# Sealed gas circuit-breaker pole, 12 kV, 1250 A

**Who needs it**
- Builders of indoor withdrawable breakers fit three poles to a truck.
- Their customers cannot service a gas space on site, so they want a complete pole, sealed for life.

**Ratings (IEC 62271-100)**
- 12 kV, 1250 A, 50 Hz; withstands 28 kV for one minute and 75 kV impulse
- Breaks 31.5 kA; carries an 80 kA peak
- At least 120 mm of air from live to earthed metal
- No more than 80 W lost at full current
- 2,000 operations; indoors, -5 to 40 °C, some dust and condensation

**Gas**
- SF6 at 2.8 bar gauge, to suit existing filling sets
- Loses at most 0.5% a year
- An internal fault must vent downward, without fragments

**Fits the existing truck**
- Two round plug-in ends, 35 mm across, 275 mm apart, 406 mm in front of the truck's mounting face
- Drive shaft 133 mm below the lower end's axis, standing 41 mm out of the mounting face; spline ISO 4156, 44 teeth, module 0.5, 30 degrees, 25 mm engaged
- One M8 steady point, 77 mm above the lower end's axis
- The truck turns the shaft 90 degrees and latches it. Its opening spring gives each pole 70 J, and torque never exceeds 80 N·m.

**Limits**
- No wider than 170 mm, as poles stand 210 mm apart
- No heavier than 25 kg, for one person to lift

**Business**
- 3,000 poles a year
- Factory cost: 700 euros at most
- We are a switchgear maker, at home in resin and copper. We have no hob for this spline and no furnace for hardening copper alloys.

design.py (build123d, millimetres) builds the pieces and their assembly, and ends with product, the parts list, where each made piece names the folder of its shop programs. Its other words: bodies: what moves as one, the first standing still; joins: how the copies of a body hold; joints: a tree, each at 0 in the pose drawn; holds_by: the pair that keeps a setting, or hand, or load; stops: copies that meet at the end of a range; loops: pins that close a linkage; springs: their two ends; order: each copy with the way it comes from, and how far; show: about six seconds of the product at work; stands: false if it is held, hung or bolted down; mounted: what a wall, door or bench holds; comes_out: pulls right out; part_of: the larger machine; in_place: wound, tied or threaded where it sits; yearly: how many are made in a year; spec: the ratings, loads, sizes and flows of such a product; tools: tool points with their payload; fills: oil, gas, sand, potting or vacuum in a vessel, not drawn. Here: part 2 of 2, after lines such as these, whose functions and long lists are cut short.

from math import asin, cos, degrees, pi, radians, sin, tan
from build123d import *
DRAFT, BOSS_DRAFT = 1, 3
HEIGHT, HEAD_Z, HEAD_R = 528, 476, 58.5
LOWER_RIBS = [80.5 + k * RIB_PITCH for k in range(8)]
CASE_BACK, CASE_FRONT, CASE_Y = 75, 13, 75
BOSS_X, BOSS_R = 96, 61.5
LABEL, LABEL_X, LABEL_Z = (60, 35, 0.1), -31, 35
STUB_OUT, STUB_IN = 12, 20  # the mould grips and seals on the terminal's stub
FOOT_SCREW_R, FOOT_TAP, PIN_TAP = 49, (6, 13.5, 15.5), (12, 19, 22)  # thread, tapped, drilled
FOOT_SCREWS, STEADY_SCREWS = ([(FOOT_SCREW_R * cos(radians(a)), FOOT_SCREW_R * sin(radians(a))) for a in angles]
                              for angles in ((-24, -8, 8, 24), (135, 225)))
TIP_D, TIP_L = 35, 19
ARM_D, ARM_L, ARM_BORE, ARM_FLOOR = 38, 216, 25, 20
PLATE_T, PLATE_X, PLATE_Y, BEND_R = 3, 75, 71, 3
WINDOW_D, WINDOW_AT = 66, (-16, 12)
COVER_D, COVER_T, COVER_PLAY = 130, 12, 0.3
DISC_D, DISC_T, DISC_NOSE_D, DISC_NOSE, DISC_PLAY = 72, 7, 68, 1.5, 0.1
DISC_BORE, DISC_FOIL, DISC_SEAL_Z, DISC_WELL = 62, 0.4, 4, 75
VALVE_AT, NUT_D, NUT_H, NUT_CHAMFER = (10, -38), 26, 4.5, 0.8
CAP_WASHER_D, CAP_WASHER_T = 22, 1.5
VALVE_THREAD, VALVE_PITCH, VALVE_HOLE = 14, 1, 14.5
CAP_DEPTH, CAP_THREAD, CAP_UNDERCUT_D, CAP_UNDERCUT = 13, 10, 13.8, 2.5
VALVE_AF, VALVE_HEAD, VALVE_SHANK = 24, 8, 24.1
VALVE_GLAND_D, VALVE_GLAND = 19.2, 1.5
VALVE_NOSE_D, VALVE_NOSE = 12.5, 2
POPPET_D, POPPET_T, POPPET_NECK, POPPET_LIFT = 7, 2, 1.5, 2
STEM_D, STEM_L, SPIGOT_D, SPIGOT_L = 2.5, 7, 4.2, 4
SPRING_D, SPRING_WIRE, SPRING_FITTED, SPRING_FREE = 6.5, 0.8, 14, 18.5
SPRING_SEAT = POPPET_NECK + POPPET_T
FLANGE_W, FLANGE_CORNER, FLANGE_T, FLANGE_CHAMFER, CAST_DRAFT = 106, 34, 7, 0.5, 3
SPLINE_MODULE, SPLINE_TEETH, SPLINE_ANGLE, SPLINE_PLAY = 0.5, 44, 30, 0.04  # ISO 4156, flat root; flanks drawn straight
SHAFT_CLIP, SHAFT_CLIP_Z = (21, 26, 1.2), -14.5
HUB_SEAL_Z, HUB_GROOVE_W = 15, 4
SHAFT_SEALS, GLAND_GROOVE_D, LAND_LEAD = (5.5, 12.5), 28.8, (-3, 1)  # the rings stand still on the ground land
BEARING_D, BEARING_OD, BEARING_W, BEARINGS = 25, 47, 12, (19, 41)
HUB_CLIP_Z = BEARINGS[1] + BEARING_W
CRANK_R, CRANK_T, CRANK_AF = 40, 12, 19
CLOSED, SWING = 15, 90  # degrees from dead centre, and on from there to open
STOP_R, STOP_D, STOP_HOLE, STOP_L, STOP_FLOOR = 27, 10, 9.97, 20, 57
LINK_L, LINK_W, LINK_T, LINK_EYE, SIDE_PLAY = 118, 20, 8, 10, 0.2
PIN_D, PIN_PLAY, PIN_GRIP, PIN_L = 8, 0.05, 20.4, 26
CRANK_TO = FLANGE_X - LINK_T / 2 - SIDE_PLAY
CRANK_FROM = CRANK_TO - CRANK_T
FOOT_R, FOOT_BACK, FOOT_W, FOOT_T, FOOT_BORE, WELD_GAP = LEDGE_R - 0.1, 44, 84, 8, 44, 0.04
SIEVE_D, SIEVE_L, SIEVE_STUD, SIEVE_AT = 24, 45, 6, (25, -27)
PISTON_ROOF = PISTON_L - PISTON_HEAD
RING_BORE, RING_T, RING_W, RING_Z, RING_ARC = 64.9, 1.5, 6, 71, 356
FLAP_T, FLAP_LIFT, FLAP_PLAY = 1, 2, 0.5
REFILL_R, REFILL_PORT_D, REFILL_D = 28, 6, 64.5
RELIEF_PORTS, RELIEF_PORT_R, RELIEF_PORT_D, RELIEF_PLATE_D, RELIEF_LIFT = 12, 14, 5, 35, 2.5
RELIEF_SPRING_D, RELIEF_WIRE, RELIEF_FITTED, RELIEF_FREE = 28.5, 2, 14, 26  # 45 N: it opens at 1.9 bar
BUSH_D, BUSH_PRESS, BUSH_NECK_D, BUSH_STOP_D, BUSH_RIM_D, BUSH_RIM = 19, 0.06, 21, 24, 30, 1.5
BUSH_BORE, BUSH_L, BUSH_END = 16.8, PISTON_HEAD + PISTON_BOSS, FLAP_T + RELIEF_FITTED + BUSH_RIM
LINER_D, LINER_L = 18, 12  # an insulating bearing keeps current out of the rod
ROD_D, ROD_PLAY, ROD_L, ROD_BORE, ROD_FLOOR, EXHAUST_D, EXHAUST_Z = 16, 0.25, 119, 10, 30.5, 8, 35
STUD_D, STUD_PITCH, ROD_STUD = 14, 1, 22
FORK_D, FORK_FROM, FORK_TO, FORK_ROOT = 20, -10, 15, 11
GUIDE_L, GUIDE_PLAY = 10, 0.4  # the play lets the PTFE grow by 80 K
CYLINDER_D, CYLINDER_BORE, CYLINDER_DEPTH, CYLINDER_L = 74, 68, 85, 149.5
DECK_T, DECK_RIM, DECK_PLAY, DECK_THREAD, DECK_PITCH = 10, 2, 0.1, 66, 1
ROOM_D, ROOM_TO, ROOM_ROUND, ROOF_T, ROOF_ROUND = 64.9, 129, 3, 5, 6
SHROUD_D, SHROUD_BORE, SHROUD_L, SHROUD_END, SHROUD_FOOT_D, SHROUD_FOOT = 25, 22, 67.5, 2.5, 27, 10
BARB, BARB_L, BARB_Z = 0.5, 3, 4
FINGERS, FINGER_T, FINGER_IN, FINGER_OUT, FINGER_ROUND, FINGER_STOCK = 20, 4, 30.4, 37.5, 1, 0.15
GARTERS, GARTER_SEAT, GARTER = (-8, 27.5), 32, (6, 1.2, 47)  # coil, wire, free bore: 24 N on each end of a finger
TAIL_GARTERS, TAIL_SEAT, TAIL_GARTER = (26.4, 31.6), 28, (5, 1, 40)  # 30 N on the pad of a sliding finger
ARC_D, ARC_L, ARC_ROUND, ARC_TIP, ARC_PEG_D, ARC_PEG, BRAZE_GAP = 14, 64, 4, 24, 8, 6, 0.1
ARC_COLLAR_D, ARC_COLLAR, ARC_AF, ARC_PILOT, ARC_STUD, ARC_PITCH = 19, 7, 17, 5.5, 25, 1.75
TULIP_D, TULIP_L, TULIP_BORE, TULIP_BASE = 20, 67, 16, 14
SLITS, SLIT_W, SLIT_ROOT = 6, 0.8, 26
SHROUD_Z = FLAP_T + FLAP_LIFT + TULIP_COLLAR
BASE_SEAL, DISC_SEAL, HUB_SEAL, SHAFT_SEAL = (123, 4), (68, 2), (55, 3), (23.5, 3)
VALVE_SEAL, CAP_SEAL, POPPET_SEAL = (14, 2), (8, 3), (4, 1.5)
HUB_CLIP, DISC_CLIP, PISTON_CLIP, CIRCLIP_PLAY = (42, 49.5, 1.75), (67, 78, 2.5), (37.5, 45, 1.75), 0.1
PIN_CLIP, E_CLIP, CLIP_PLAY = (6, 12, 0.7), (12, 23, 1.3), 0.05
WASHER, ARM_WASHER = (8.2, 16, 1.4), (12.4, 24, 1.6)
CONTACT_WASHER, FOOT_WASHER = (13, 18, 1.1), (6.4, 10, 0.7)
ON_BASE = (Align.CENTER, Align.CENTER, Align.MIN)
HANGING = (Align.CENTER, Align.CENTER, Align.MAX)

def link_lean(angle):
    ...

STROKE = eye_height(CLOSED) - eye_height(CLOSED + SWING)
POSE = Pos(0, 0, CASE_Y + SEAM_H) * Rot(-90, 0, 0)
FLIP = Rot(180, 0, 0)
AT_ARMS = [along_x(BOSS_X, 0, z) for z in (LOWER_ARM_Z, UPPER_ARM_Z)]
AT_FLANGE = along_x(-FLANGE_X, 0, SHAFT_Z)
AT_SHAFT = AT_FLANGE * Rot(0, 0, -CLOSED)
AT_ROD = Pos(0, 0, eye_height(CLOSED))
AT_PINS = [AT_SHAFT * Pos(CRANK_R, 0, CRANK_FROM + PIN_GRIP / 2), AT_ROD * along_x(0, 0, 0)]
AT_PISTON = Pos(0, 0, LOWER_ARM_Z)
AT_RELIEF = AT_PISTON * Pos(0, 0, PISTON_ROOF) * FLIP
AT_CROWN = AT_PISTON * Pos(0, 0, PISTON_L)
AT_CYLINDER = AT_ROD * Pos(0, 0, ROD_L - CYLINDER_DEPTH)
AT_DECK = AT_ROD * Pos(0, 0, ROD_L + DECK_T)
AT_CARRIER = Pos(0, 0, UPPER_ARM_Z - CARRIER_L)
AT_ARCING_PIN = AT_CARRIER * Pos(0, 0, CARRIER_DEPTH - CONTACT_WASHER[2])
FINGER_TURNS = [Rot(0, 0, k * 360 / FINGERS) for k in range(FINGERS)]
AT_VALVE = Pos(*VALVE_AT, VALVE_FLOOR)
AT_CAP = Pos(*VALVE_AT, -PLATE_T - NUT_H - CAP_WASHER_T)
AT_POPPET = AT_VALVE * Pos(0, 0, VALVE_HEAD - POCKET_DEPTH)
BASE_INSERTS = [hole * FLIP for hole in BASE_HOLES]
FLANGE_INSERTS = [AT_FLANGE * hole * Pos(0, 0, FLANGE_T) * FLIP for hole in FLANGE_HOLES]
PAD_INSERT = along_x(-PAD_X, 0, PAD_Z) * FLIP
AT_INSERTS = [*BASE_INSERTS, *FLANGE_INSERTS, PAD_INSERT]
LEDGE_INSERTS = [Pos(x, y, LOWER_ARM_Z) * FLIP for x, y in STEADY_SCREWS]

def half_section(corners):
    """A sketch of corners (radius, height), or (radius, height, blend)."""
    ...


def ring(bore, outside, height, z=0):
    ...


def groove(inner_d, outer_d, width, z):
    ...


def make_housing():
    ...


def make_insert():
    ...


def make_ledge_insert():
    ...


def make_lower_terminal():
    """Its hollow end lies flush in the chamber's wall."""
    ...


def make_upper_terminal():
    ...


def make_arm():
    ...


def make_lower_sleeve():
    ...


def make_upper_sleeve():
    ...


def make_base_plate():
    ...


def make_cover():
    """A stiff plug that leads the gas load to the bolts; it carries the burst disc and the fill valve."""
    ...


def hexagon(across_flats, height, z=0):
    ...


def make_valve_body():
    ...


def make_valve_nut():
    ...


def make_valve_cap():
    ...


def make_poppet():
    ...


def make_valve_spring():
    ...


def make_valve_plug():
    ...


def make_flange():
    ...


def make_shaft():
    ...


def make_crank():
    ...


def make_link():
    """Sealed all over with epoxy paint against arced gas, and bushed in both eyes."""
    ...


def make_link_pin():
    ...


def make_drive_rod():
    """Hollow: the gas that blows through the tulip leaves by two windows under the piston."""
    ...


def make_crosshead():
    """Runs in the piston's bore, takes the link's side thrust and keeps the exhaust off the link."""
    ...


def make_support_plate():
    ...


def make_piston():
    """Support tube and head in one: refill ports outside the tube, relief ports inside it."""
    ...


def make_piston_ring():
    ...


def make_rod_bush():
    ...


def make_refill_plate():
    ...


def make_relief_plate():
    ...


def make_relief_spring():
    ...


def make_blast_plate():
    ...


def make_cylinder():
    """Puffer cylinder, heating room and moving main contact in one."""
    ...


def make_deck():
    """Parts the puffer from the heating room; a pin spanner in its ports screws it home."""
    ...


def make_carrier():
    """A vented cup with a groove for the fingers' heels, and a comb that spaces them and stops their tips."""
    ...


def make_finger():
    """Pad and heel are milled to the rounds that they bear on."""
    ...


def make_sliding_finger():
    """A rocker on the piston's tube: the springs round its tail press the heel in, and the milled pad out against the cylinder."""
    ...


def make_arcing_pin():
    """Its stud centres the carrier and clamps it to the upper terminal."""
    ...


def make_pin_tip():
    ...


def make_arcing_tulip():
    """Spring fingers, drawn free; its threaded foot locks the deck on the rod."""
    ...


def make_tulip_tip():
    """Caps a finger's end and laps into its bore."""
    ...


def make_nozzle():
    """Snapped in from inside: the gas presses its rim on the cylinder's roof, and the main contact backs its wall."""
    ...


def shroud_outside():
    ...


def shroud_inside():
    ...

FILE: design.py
def make_shroud():
    """The inner nozzle: it covers the tulip's slits, so that all the gas crosses the arc."""
    with BuildPart() as shroud:
        revolve(half_section(shroud_outside() + shroud_inside()), Axis.Z)
        groove(SHROUD_BORE, SHROUD_BORE + 2 * BARB + SIDE_PLAY, BARB_L + SIDE_PLAY, BARB_Z)
    return shroud.part


# Bought parts

def hex_bolt(length):
    with BuildPart() as bolt:
        Cylinder(7.5, 5.3, align=ON_BASE)
        chamfer(bolt.edges().sort_by(Axis.Z)[-1], 0.9)
        add(hexagon(13, 5.3), mode=Mode.INTERSECT)
        Cylinder(4, length, align=HANGING)
    return bolt.part


def cap_screw(d, length, head_d, key):
    with BuildPart() as screw:
        Cylinder(head_d / 2, d, align=ON_BASE)
        add(hexagon(key, d, 0.45 * d), mode=Mode.SUBTRACT)
        Cylinder(d / 2, length, align=HANGING)
    return screw.part


def clip(bore, outside, thickness, gap):
    with BuildPart() as part:
        add(ring(bore, outside, thickness))
        Box(outside, gap, thickness, align=(Align.MIN, Align.CENTER, Align.MIN), mode=Mode.SUBTRACT)
    return part.part


def circlip(bore, outside, thickness, lug_r):
    with BuildPart() as part:
        add(clip(bore, outside, thickness, 5))
        spread = degrees(asin(3 / lug_r))
        with PolarLocations(lug_r, 2, -spread, 4 * spread):
            Cylinder(2, thickness, align=ON_BASE)
            Hole(1)
    return part.part


def o_ring(bore, cord):
    return Torus((bore + cord) / 2, cord / 2)


def make_burst_disc():
    """A foil welded into its holder; it is cross-scored on the gas side, and opens in four petals that stay on."""
    with BuildPart() as disc:
        Cylinder((DISC_NOSE_D - 2 * DISC_PLAY) / 2, DISC_NOSE, align=ON_BASE)
        add(ring(DISC_BORE, DISC_D - DISC_PLAY, DISC_T - DISC_NOSE, DISC_NOSE))
        groove(DISC_D - 3.2, DISC_D, 2.6, DISC_SEAL_Z - 1.3)
        with Locations((0, 0, DISC_T)):
            Hole(DISC_BORE / 2, DISC_T - DISC_FOIL)
    return disc.part


def make_sieve():
    with BuildPart() as sieve:
        Cylinder(SIEVE_D / 2, SIEVE_L, align=HANGING)
        fillet(sieve.edges().sort_by(Axis.Z)[0], 6)
        Cylinder(SIEVE_STUD / 2, FOOT_T, align=ON_BASE)
    return sieve.part


def make_label():
    with BuildPart() as label:
        with BuildSketch(Plane.XZ):
            RectangleRounded(*LABEL[:2], 2)
        extrude(amount=LABEL[2])
    return label.part


if __name__ == "__main__":
    insert, ledge_insert, arm, link_pin = make_insert(), make_ledge_insert(), make_arm(), make_link_pin()
    finger, sliding_finger, tulip_tip = make_finger(), make_sliding_finger(), make_tulip_tip()
    short_bolt, long_bolt = hex_bolt(16), hex_bolt(20)
    foot_screw, arm_screw = cap_screw(6, 20, 10, 5), cap_screw(12, 40, 18, 10)
    washer, foot_washer, arm_washer = (ring(*size) for size in (WASHER, FOOT_WASHER, ARM_WASHER))
    inner_ring, outer_ring = ring(BEARING_D, 32, BEARING_W), ring(32.1, BEARING_OD, BEARING_W)
    shaft_seal, pin_clip, link_bush = o_ring(*SHAFT_SEAL), clip(*PIN_CLIP, 5), ring(PIN_D, LINK_EYE + BUSH_PRESS, LINK_T, -LINK_T / 2)
    garter, tail_garter = o_ring(2 * GARTER_SEAT - 0.08, GARTER[0]), o_ring(2 * TAIL_SEAT - 0.08, TAIL_GARTER[0])
    at_link = AT_PINS[1] * Rot(0, 0, link_lean(CLOSED))
    base_seats = [p * Pos(0, 0, PLATE_T) for p in BASE_INSERTS]
    flange_seats = [p * Pos(0, 0, FLANGE_T) for p in FLANGE_INSERTS]
    foot_seats = [AT_PISTON * Pos(x, y, -FOOT_T) * FLIP for x, y in FOOT_SCREWS + STEADY_SCREWS]
    assembly = Compound(children=[
        Pos() * make_housing(),  # Housing-1
        *[place * insert for place in AT_INSERTS],  # Insert
        *[place * ledge_insert for place in LEDGE_INSERTS],  # Ledge insert
        AT_ARMS[0] * make_lower_terminal(),  # Lower terminal-1
        AT_ARMS[1] * make_upper_terminal(),  # Upper terminal-1
        *[place * Pos(0, 0, STUB_OUT) * arm for place in AT_ARMS],  # Arm
        *[place * Pos(0, 0, STUB_OUT + ARM_FLOOR) * arm_washer for place in AT_ARMS],  # Arm washer
        *[place * Pos(0, 0, STUB_OUT + ARM_FLOOR + ARM_WASHER[2]) * arm_screw for place in AT_ARMS],  # Arm screw
        AT_ARMS[0] * make_lower_sleeve(),  # Lower sleeve-1
        AT_ARMS[1] * make_upper_sleeve(),  # Upper sleeve-1
        AT_CARRIER * make_carrier(),  # Carrier-1
        AT_ARCING_PIN * ring(*CONTACT_WASHER),  # Contact washer-1
        AT_ARCING_PIN * make_arcing_pin(),  # Arcing pin-1
        AT_ARCING_PIN * Pos(0, 0, ARC_TIP - ARC_L) * make_pin_tip(),  # Pin tip-1
        *[AT_CARRIER * turn * finger for turn in FINGER_TURNS],  # Finger
        *[AT_CARRIER * Pos(0, 0, z) * garter for z in GARTERS],  # Garter spring
        *[AT_PISTON * turn * sliding_finger for turn in FINGER_TURNS],  # Sliding finger
        *[AT_PISTON * Pos(0, 0, z) * tail_garter for z in TAIL_GARTERS],  # Tail spring
        *[place * foot_washer for place in foot_seats],  # Foot washer
        *[place * Pos(0, 0, FOOT_WASHER[2]) * foot_screw for place in foot_seats],  # Foot screw
        AT_PISTON * make_support_plate(),  # Support plate-1
        AT_PISTON * make_piston(),  # Piston-1
        AT_PISTON * Pos(0, 0, RING_Z) * make_piston_ring(),  # Piston ring-1
        AT_PISTON * Pos(*SIEVE_AT, -FOOT_T) * make_sieve(),  # Sieve-1
        AT_RELIEF * make_rod_bush(),  # Rod bush-1
        AT_RELIEF * Pos(0, 0, BUSH_END - LINER_L) * ring(ROD_D, LINER_D + BUSH_PRESS, LINER_L),  # Rod liner-1
        AT_RELIEF * make_relief_plate(),  # Relief plate-1
        AT_RELIEF * Pos(0, 0, FLAP_T) * make_relief_spring(),  # Relief spring-1
        AT_CROWN * make_refill_plate(),  # Refill plate-1
        AT_CROWN * Pos(0, 0, FLAP_T + FLAP_LIFT) * circlip(*PISTON_CLIP, 22),  # Piston circlip-1
        AT_CYLINDER * make_cylinder(),  # Cylinder-1
        AT_CYLINDER * Pos(0, 0, ROOM_TO) * make_nozzle(),  # Nozzle-1
        AT_CYLINDER * Pos(0, 0, CYLINDER_DEPTH) * make_deck(),  # Deck-1
        AT_DECK * make_blast_plate(),  # Blast plate-1
        AT_DECK * make_arcing_tulip(),  # Arcing tulip-1
        *[AT_DECK * Pos(0, 0, TULIP_L) * Rot(0, 0, k * 360 / SLITS) * tulip_tip for k in range(SLITS)],  # Tulip tip
        AT_DECK * Pos(0, 0, SHROUD_Z) * make_shroud(),  # Shroud-1
        AT_ROD * make_drive_rod(),  # Drive rod-1
        AT_ROD * Pos(0, 0, FORK_TO) * make_crosshead(),  # Crosshead-1
        AT_ROD * Pos(0, 0, FORK_TO + GUIDE_L) * clip(*E_CLIP, 10),  # Crosshead clip-1
        at_link * make_link(),  # Link-1
        *[at_link * Pos(x, 0) * link_bush for x in (-LINK_L, 0)],  # Link bush
        *[place * link_pin for place in AT_PINS],  # Link pin
        *[place * end * Pos(0, 0, PIN_GRIP / 2) * pin_clip for place in AT_PINS for end in (Pos(), FLIP)],  # Pin clip
        AT_SHAFT * Pos(0, 0, CRANK_FROM + CRANK_T / 2) * make_crank(),  # Crank-1
        AT_SHAFT * Pos(-STOP_R, 0, CRANK_TO - STOP_L) * Cylinder(STOP_D / 2, STOP_L, align=ON_BASE),  # Stop pin-1
        AT_FLANGE * Pos(0, 0, CRANK_TO) * clip(*E_CLIP, 10),  # Crank clip-1
        AT_SHAFT * make_shaft(),  # Shaft-1
        AT_SHAFT * Pos(0, 0, SHAFT_CLIP_Z) * Rot(0, 0, -45) * circlip(*SHAFT_CLIP, 12.6),  # Shaft circlip-1
        *[AT_FLANGE * Pos(0, 0, z) * shaft_seal for z in SHAFT_SEALS],  # Shaft seal
        *[AT_SHAFT * Pos(0, 0, z) * inner_ring for z in BEARINGS],  # Inner ring
        *[AT_FLANGE * Pos(0, 0, z) * outer_ring for z in BEARINGS],  # Outer ring
        AT_FLANGE * make_flange(),  # Flange-1
        AT_FLANGE * Pos(0, 0, HUB_CLIP_Z) * circlip(*HUB_CLIP, 20.5),  # Hub circlip-1
        AT_FLANGE * Pos(0, 0, HUB_SEAL_Z) * o_ring(*HUB_SEAL),  # Hub seal-1
        Pos() * make_base_plate(),  # Base plate-1
        Pos() * make_cover(),  # Cover-1
        Pos(0, 0, COVER_T / 2) * o_ring(*BASE_SEAL),  # Base seal-1
        Pos(WINDOW_AT) * make_burst_disc(),  # Burst disc-1
        Pos(*WINDOW_AT, DISC_SEAL_Z) * o_ring(*DISC_SEAL),  # Disc seal-1
        Pos(*WINDOW_AT, DISC_T) * circlip(*DISC_CLIP, 33),  # Disc circlip-1
        AT_VALVE * make_valve_body(),  # Valve body-1
        Pos(*VALVE_AT, -PLATE_T) * FLIP * make_valve_nut(),  # Valve nut-1
        AT_VALVE * Pos(0, 0, -VALVE_GLAND / 2) * o_ring(*VALVE_SEAL),  # Valve seal-1
        AT_CAP * ring(VALVE_HOLE, CAP_WASHER_D, CAP_WASHER_T),  # Cap washer-1
        AT_CAP * make_valve_cap(),  # Valve cap-1
        AT_CAP * Pos(0, 0, 1.2 - CAP_DEPTH) * o_ring(*CAP_SEAL),  # Cap seal-1
        AT_POPPET * make_poppet(),  # Poppet-1
        AT_POPPET * Pos(0, 0, POPPET_NECK / 2) * o_ring(*POPPET_SEAL),  # Poppet seal-1
        AT_POPPET * Pos(0, 0, SPRING_SEAT) * make_valve_spring(),  # Valve spring-1
        AT_VALVE * Pos(0, 0, VALVE_HEAD) * make_valve_plug(),  # Valve plug-1
        *[place * washer for place in [*base_seats, *flange_seats, PAD_INSERT]],  # Washer
        *[place * Pos(0, 0, WASHER[2]) * short_bolt for place in base_seats],  # Base bolt
        *[place * Pos(0, 0, WASHER[2]) * long_bolt for place in flange_seats],  # Flange bolt
        PAD_INSERT * Pos(0, 0, WASHER[2]) * short_bolt,  # Support screw-1
        Pos(0, -CASE_Y) * Rot(0, 0, -DRAFT) * Pos(LABEL_X, 0, LABEL_Z) * make_label(),  # Label-1
    ])
    assembly.move(POSE)


def point(place, x=0, y=0, z=0):
    return list((POSE * place * Pos(x, y, z)).position)


def copies(name, first, last):
    return [f"{name}-{k}" for k in range(first, last + 1)]


def put(names, way, travel):
    return {"put": [names] if isinstance(names, str) else names, "from": way, "travel": travel}


def fit_sliding_finger(k):
    """Its nib goes up into the port; then the heel swings into its groove."""
    place = POSE * AT_PISTON * FINGER_TURNS[k] * Pos(REFILL_R, 0, PISTON_ROOF + 2)
    return {"put": [f"Sliding finger-{k + 1}"], "turn": {"at": list(place.position), "axis": list(-place.y_axis.direction), "angle": 5},
            "path": [[0, -5, 0], list(20 * place.x_axis.direction)]}


def bought_garter(size, grams):
    return {"bought": "garter spring, coil {}, wire {}, free bore {}".format(*size),
            "material": "stainless spring steel 301", "finish": "stainless steel", "grams": grams}


def bought_ring(size):
    return {"bought": "ORING {}x{}".format(*size), "material": "rubber EPDM", "finish": "black rubber"}


def bought_washer(size, finish="blackened steel"):
    return {"bought": "ribbed conical lock washer {} x {} x {}".format(*size), "material": "spring steel", "finish": finish}


TO_HEAD, TO_BASE, TO_ARMS, TO_DRIVE = [0, 1, 0], [0, -1, 0], [1, 0, 0], [-1, 0, 0]
MADE = {
    "Housing": ("cast epoxy", "#8f3226 plastic"), "Insert": ("brass C360", "brass"),
    "Lower terminal": ("copper ETP", "silver"), "Upper terminal": ("copper ETP", "silver"), "Arm": ("copper ETP", "silver"),
    "Lower sleeve": ("silicone HTV", "#d6d3ca rubber"), "Upper sleeve": ("silicone HTV", "#74393d rubber"),
    "Carrier": ("copper ETP", "silver"), "Finger": ("copper ETP", "silver"), "Sliding finger": ("copper ETP", "silver"),
    "Cylinder": ("copper CuCr1Zr", "silver"), "Deck": ("copper CuCr1Zr", "silver"),
    "Arcing pin": ("copper CuCr1Zr", "copper"), "Arcing tulip": ("copper CuCr1Zr", "copper"),
    "Pin tip": ("tungsten-copper contact", "#8a7468 metal"), "Tulip tip": ("tungsten-copper contact", "#8a7468 metal"),
    "Support plate": ("copper CuCr1Zr", "silver"), "Piston": ("copper CuCr1Zr", "silver"), "Rod bush": ("brass C360", "brass"),
    "Nozzle": ("PTFE", "white plastic"), "Shroud": ("PTFE", "white plastic"), "Piston ring": ("PTFE", "white plastic"),  # filled grades
    "Refill plate": ("stainless steel 304", "stainless steel"), "Blast plate": ("stainless steel 304", "stainless steel"),
    "Relief plate": ("stainless steel 304", "stainless steel"), "Relief spring": ("stainless steel 304", "stainless steel"),
    "Drive rod": ("steel C45", "steel"), "Link": ("G10 laminate", "#b9c08a paint"), "Link pin": ("alloy steel 42CrMo4", "steel"),
    "Crank": ("alloy steel 42CrMo4", "steel"), "Shaft": ("alloy steel 42CrMo4", "steel"), "Flange": ("aluminium A356", "aluminium"),
    "Base plate": ("mild steel S235", "zinc steel"), "Cover": ("aluminium 6061-T6", "aluminium"),
    "Valve body": ("brass C360", "brass"), "Valve nut": ("brass C360", "brass"), "Valve cap": ("brass C360", "brass"),
    "Poppet": ("brass C360", "brass"), "Valve plug": ("brass C360", "brass"), "Valve spring": ("stainless steel 304", "stainless steel"),
    "Ledge insert": ("brass C360", "brass"), "Crosshead": ("PTFE", "white plastic"),
}
pieces = {name: {"folder": name.lower().replace(" ", "_"), "material": material, "finish": finish} for name, (material, finish) in MADE.items()}
pieces["Piston ring"]["flexible"] = True
for name, male, d, pitch, start, end in (
        ("Arcing pin", True, PIN_TAP[0], ARC_PITCH, ARC_PILOT, ARC_STUD), ("Drive rod", True, STUD_D, STUD_PITCH, ROD_L, ROD_L + ROD_STUD),
        ("Deck", False, STUD_D, STUD_PITCH, 0, DECK_T), ("Arcing tulip", False, STUD_D, STUD_PITCH, 0, TULIP_BASE),
        ("Deck", True, DECK_THREAD, DECK_PITCH, DECK_RIM, DECK_T),
        ("Cylinder", False, DECK_THREAD, DECK_PITCH, CYLINDER_DEPTH + DECK_RIM, CYLINDER_DEPTH + DECK_T),
        ("Valve body", True, VALVE_THREAD, VALVE_PITCH, VALVE_NOSE - VALVE_SHANK, 0),
        ("Valve nut", False, VALVE_THREAD, VALVE_PITCH, 0, NUT_H), ("Valve cap", False, VALVE_THREAD, VALVE_PITCH, -CAP_THREAD, 0)):
    pieces[name].setdefault("threads", []).append({"male": male, "d": d, "pitch": pitch, "from": [0, 0, start], "to": [0, 0, end]})
pieces["Upper terminal"]["threads"] = [
    {"male": False, "d": PIN_TAP[0], "pitch": ARC_PITCH, "from": [0, 0, -BOSS_X], "to": [PIN_TAP[1], 0, -BOSS_X]}]
CAST_IN = ["Lower terminal-1", "Upper terminal-1", *copies("Insert", 1, len(AT_INSERTS)), *copies("Ledge insert", 1, 2)]
CIRCLIP = {"material": "spring steel", "finish": "steel", "flexible": True}

product = {
    "name": "Cast-resin gas circuit breaker pole, 12 kV 1250 A",
    "yearly": 3000,
    "part_of": "withdrawable circuit breaker",
    "stands": False,
    "mounted": ["Flange-1"],  # the truck's frame also holds base plate and support screw, and earths all three
    "pieces": pieces | {
        "Base bolt": {"bought": "ISO4017 M8x16"}, "Flange bolt": {"bought": "ISO4017 M8x20"},
        "Support screw": {"bought": "ISO4017 M8x16"}, "Washer": bought_washer(WASHER, "zinc steel"),
        "Foot screw": {"bought": "ISO4762 M6x20"}, "Foot washer": bought_washer(FOOT_WASHER),  # 8 N m
        "Contact washer": bought_washer(CONTACT_WASHER),  # 30 N m on the arcing pin
        "Arm screw": {"bought": "ISO4762 M12x40"}, "Arm washer": bought_washer(ARM_WASHER),  # class 10.9, 80 N m
        "Link bush": {"bought": f"PTFE-lined wrapped bush ISO 3547 {PIN_D} x {LINK_EYE} x {LINK_T}", "material": "bronze", "finish": "bronze"},
        "Rod liner": {"bought": f"insulating plastic sleeve bearing ISO 3547 {ROD_D} x {LINER_D} x {LINER_L}", "material": "PEEK", "finish": "brown plastic"},
        "Crosshead clip": {"bought": "DIN6799 12"},
        "Stop pin": {"bought": f"ISO2338 {STOP_D}x{STOP_L}"}, "Pin clip": {"bought": "DIN6799 6"}, "Crank clip": {"bought": "DIN6799 12"},
        "Shaft circlip": {"bought": "circlip DIN 471 22 x 1.2", **CIRCLIP},
        "Piston circlip": {"bought": "circlip DIN 471 40 x 1.75", **CIRCLIP},
        "Hub circlip": {"bought": "circlip DIN 472 47 x 1.75", **CIRCLIP},
        "Disc circlip": {"bought": "circlip DIN 472 75 x 2.5", **CIRCLIP},
        "Inner ring": {"bought": "BEARING 6005"}, "Outer ring": {"bought": "BEARING 6005"},
        "Base seal": bought_ring(BASE_SEAL), "Hub seal": bought_ring(HUB_SEAL), "Shaft seal": bought_ring(SHAFT_SEAL),
        "Valve seal": bought_ring(VALVE_SEAL), "Cap seal": bought_ring(CAP_SEAL), "Poppet seal": bought_ring(POPPET_SEAL),
        "Burst disc": {"bought": f"certified non-fragmenting rupture disc {DISC_BORE} in holder {DISC_D} x {DISC_T}, 12 bar +-10%",
                       "material": "aluminium", "finish": "#d9d3d8 aluminium"},
        "Disc seal": bought_ring(DISC_SEAL),
        "Cap washer": {"bought": "washer 14.5 x 22 x 1.5", "material": "steel", "finish": "blackened steel"},
        "Garter spring": bought_garter(GARTER, 18), "Tail spring": bought_garter(TAIL_GARTER, 11),
        "Sieve": {"bought": "molecular sieve cartridge 24 x 45 with M6 stud", "material": "aluminium", "finish": "aluminium", "grams": 25,
                  "threads": [{"male": True, "d": SIEVE_STUD, "pitch": 1, "from": [0, 0, 0], "to": [0, 0, FOOT_T]}]},
        "Label": {"bought": "self-adhesive label 60 x 35", "material": "polyester film", "finish": "white plastic"},
    },
    "bodies": {
        # each finger rocks on its heel; the main fingers' tips close in 0.6 onto the comb when the pole is open
        "frame": ["Housing-1"],
        "crank": ["Shaft-1", "Crank-1", "Stop pin-1", "Crank clip-1", "Shaft circlip-1", "Link pin-1",
                  *copies("Pin clip", 1, 2), *copies("Inner ring", 1, 2)],
        "link": ["Link-1", *copies("Link bush", 1, 2)],
        "contact": ["Drive rod-1", "Crosshead-1", "Crosshead clip-1", "Cylinder-1", "Deck-1", "Nozzle-1", "Shroud-1", "Arcing tulip-1",
                    *copies("Tulip tip", 1, SLITS), "Link pin-2", *copies("Pin clip", 3, 4)],
        "refill plate": ["Refill plate-1"], "blast plate": ["Blast plate-1"], "relief plate": ["Relief plate-1"],
        "fill poppet": ["Poppet-1", "Poppet seal-1"],
        "cap": ["Valve cap-1", "Cap seal-1"],
    },
    "joins": [
        *[["Housing-1", name, "overmould"] for name in CAST_IN],
        # the garter springs are stretched round the fingers and press them inward
        *[[f"{spring}-{k}", name, "tie"] for spring, kind in (("Garter spring", "Finger"), ("Tail spring", "Sliding finger"))
          for name in copies(kind, 1, FINGERS) for k in (1, 2)],
        *[[f"Inner ring-{k}", "Shaft-1", "press"] for k in (1, 2)], *[[f"Link bush-{k}", "Link-1", "press"] for k in (1, 2)],
        ["Piston-1", "Support plate-1", "weld"],  # by electron beam, which leaves the copper hard
        # silver-brazed by induction, with the shank chilled
        ["Pin tip-1", "Arcing pin-1", "solder"], *[[name, "Arcing tulip-1", "solder"] for name in copies("Tulip tip", 1, SLITS)],
        ["Rod bush-1", "Piston-1", "press"], ["Rod liner-1", "Rod bush-1", "press"],
        ["Stop pin-1", "Crank-1", "press"], ["Valve plug-1", "Valve body-1", "press"],
        ["Lower sleeve-1", "Arm-1", "press"], ["Upper sleeve-1", "Arm-2", "press"], ["Label-1", "Housing-1", "glue"],
        ["Hub circlip-1", "Flange-1", "snap"], ["Shaft circlip-1", "Shaft-1", "snap"], ["Disc circlip-1", "Cover-1", "snap"],
        ["Nozzle-1", "Cylinder-1", "snap"], ["Shroud-1", "Arcing tulip-1", "snap"],
        # screwed, with high-temperature thread locker
        ["Arcing tulip-1", "Drive rod-1", "glue"], ["Deck-1", "Drive rod-1", "glue"], ["Cylinder-1", "Deck-1", "glue"],
        ["Sieve-1", "Support plate-1", "glue"], ["Valve nut-1", "Valve body-1", "glue"],
    ],
    "joints": [
        {"name": "shaft", "type": "hinge", "on": "frame", "moves": "crank", "at": point(AT_SHAFT), "axis": TO_DRIVE, "range": [0, SWING]},
        {"name": "link", "type": "hinge", "on": "crank", "moves": "link", "at": point(AT_PINS[0]), "axis": TO_DRIVE},
        {"name": "stroke", "type": "slide", "on": "frame", "moves": "contact", "at": point(AT_CROWN), "axis": TO_BASE},
        {"name": "refill", "type": "slide", "on": "frame", "moves": "refill plate", "at": point(AT_CROWN), "axis": TO_HEAD,
         "range": [0, FLAP_LIFT], "holds_by": "load"},
        {"name": "blast", "type": "slide", "on": "contact", "moves": "blast plate", "at": point(AT_DECK), "axis": TO_HEAD,
         "range": [0, FLAP_LIFT], "holds_by": "load"},
        {"name": "relief", "type": "slide", "on": "frame", "moves": "relief plate", "at": point(AT_RELIEF), "axis": TO_BASE,
         "range": [0, RELIEF_LIFT], "holds_by": "load"},
        # the filling coupling's pin lifts this poppet; spring and gas shut it
        {"name": "fill", "type": "slide", "on": "frame", "moves": "fill poppet", "at": point(AT_POPPET), "axis": TO_HEAD,
         "range": [0, POPPET_LIFT], "holds_by": "load"},
        {"name": "cap", "type": "screw", "on": "frame", "moves": "cap", "at": point(AT_CAP), "axis": TO_BASE, "pitch": VALVE_PITCH,
         "range": [0, 360 * CAP_DEPTH / VALVE_PITCH], "comes_out": True},
    ],
    "loops": [{"between": ["link", "contact"], "at": point(AT_PINS[1]), "axis": TO_DRIVE}],
    "stops": [
        *[{"joint": "shaft", "at": end, "between": ["Stop pin-1", "Flange-1"]} for end in (0, SWING)],
        {"joint": "refill", "at": 0, "between": ["Refill plate-1", "Piston-1"]},
        {"joint": "refill", "at": FLAP_LIFT, "between": ["Refill plate-1", "Piston circlip-1"]},
        {"joint": "blast", "at": 0, "between": ["Blast plate-1", "Deck-1"]},
        {"joint": "blast", "at": FLAP_LIFT, "between": ["Blast plate-1", "Arcing tulip-1"]},
        {"joint": "fill", "at": 0, "between": ["Poppet seal-1", "Valve body-1"]},
        {"joint": "relief", "at": 0, "between": ["Relief plate-1", "Piston-1"]},
        {"joint": "relief", "at": RELIEF_LIFT, "between": ["Relief plate-1", "Rod bush-1"]},
        {"joint": "cap", "at": 0, "between": ["Valve cap-1", "Cap washer-1"]},
    ],
    "springs": [
        {"copy": "Valve spring-1", "from": ["fill poppet", point(AT_POPPET, z=SPRING_SEAT)],
         "to": ["frame", point(AT_POPPET, z=SPRING_SEAT + SPRING_FITTED)]},
        {"copy": "Relief spring-1", "from": ["relief plate", point(AT_RELIEF, z=FLAP_T)], "to": ["frame", point(AT_RELIEF, z=FLAP_T + RELIEF_FITTED)]},
    ],
    "order": [
        {"group": "piston", "steps": [{"put": ["Support plate-1"]}, put("Piston-1", TO_HEAD, 30)]},
        {"group": "arcing pin", "steps": [{"put": ["Arcing pin-1"]}, put("Pin tip-1", TO_BASE, 15)]},
        {"group": "tulip", "steps": [{"put": ["Arcing tulip-1"]}, put(copies("Tulip tip", 1, SLITS), TO_HEAD, 15)]},
        {"put": CAST_IN}, {"put": ["Housing-1"], "in_place": "poured"},
        {"group": "fixed contact", "steps": [
            {"put": ["Carrier-1"]}, *[put(f"Finger-{k + 1}", list((POSE * turn).x_axis.direction), 15) for k, turn in enumerate(FINGER_TURNS)],
            {"put": copies("Garter spring", 1, 2), "in_place": "opened"}]},
        *[put(name, TO_BASE, HEIGHT) for name in ("@fixed contact", "Contact washer-1", "@arcing pin")],
        {"group": "link", "steps": [{"put": ["Link-1"]}, put(copies("Link bush", 1, 2), TO_ARMS, 15)]},
        {"group": "linkage", "steps": [
            {"put": ["Drive rod-1"]}, put("@link", TO_BASE, 30), put("Link pin-2", TO_ARMS, 30), put("Link pin-1", TO_ARMS, 30),
            put("Crank-1", TO_DRIVE, 20), put("Stop pin-1", TO_DRIVE, 20), put(copies("Pin clip", 3, 4), TO_BASE, 20),
            put(copies("Pin clip", 1, 2), list(-(POSE * AT_SHAFT).x_axis.direction), 15),
            put("Crosshead-1", TO_HEAD, 150), put("Crosshead clip-1", TO_DRIVE, 30)]},
        {"group": "cylinder", "steps": [{"put": ["Cylinder-1"]}, put("Nozzle-1", TO_BASE, 220)]},
        {"group": "rod bush", "steps": [{"put": ["Rod bush-1"]}, put("Rod liner-1", TO_BASE, 20)]},
        {"group": "interrupter", "steps": [
            {"put": ["@piston"]}, *[put(name, TO_BASE, 120) for name in ("Relief plate-1", "Relief spring-1", "@rod bush")],
            *[fit_sliding_finger(k) for k in range(FINGERS)], *[{"put": [name], "in_place": "opened"} for name in copies("Tail spring", 1, 2)],
            *[put(name, TO_HEAD, 30) for name in ("Piston ring-1", "Refill plate-1", "Piston circlip-1")],
            put("Sieve-1", TO_BASE, 20), put("@linkage", TO_BASE, 250),
            *[put(name, TO_HEAD, 80) for name in ("Deck-1", "Blast plate-1", "@tulip", "Shroud-1")], put("@cylinder", TO_HEAD, 180)]},
        put("@interrupter", TO_BASE, HEIGHT),
        put(copies("Foot washer", 1, 6), TO_BASE, 220), put(copies("Foot screw", 1, 6), TO_BASE, 220),
        {"group": "shaft", "steps": [
            {"put": ["Shaft-1"]}, put(["Inner ring-1", "Outer ring-1"], TO_DRIVE, 80), put(["Inner ring-2", "Outer ring-2"], TO_ARMS, 50)]},
        {"group": "drive", "steps": [
            {"put": ["Flange-1"]}, put("Shaft seal-1", TO_DRIVE, 15), put("Shaft seal-2", TO_ARMS, 60), put("@shaft", TO_ARMS, 110),
            put("Hub circlip-1", TO_ARMS, 40), put("Hub seal-1", TO_ARMS, 80), put("Shaft circlip-1", TO_DRIVE, 40)]},
        put("@drive", TO_DRIVE, 90), put(copies("Washer", 5, 8), TO_DRIVE, 50), put(copies("Flange bolt", 1, 4), TO_DRIVE, 70),
        put("Crank clip-1", TO_BASE, 90),
        {"group": "fill poppet", "steps": [{"put": ["Poppet-1"]}, put("Poppet seal-1", TO_BASE, 12)]},
        {"group": "burst disc", "steps": [{"put": ["Burst disc-1"]}, put("Disc seal-1", TO_BASE, 10)]},
        {"group": "base", "steps": [
            {"put": ["Valve body-1"]}, put("@fill poppet", TO_HEAD, 40), put("Valve spring-1", TO_HEAD, 30), put("Valve plug-1", TO_HEAD, 15),
            put("Valve seal-1", TO_BASE, 30), put("Cover-1", TO_BASE, 40),
            *[put(name, TO_HEAD, 20) for name in ("@burst disc", "Disc circlip-1", "Base seal-1")],
            put("Base plate-1", TO_BASE, 30), put("Valve nut-1", TO_BASE, 30)]},
        put("@base", TO_BASE, 30),
        put(copies("Washer", 1, 4), TO_BASE, 30), put(copies("Base bolt", 1, 4), TO_BASE, 40),
        {"group": "cap", "steps": [{"put": ["Valve cap-1"]}, put("Cap seal-1", TO_HEAD, 20)]},
        put("Cap washer-1", TO_BASE, 20), put("@cap", TO_BASE, 20),
        *[put(copies(name, 1, 2), TO_ARMS, 250) for name in ("Arm", "Arm washer", "Arm screw")],
        put(["Lower sleeve-1", "Upper sleeve-1"], TO_ARMS, 250),
        put("Washer-9", TO_DRIVE, 20), put("Support screw-1", TO_DRIVE, 30), put("Label-1", [0, 0, 1], 10),
    ],
    "fills": [{"in": "Housing-1", "of": "SF6 gas", "litres": 2.9}],
    "spec": {
        "volts": 12000, "amps": 1250, "hz": 50, "ka": 31.5, "bil_kv": 75, "watts_lost": 70, "grams": 18400,
        "mates": [*[[name, f"fixed contact {TIP_D}"] for name in copies("Arm", 1, 2)],
                  ["Shaft-1", f"spline ISO 4156 {SPLINE_TEETH}z x {SPLINE_MODULE}m x {SPLINE_ANGLE}P"]],
        "swap": {"pull": TO_ARMS, "grip": "Housing-1", "release": "bolts", "live": False, "tools": True},
        # the springs, latch and damper that turn, hold and brake the shaft belong to the breaker
        "work": [{"drive": "shaft", "by": "spring", "out": "stroke", "travel": round(STROKE), "newtons": 1300, "rated": 80000}],
        "loads": [{"in": "Housing-1", "bar": 2.8}, {"joint": "shaft", "newton_metres": 80}],
        "flows": [{"of": "SF6 gas", "bar": 2.8, "in": point(AT_POPPET, z=-STEM_L - 0.8), "out": point(Pos(), 30, 0, LOWER_RIBS[2]),
                   "open": {"fill": POPPET_LIFT}, "shut": {"fill": 0}}],
    },
    "show": [{"move": {"shaft": SWING, "blast": FLAP_LIFT}, "seconds": 1.5}, {"move": {"shaft": 0, "blast": 0, "refill": FLAP_LIFT}, "seconds": 1.5},
             {"move": {"shaft": SWING, "blast": FLAP_LIFT, "refill": 0}, "seconds": 1.5}, {"move": {"shaft": 0, "blast": 0}, "seconds": 1.5}],
}
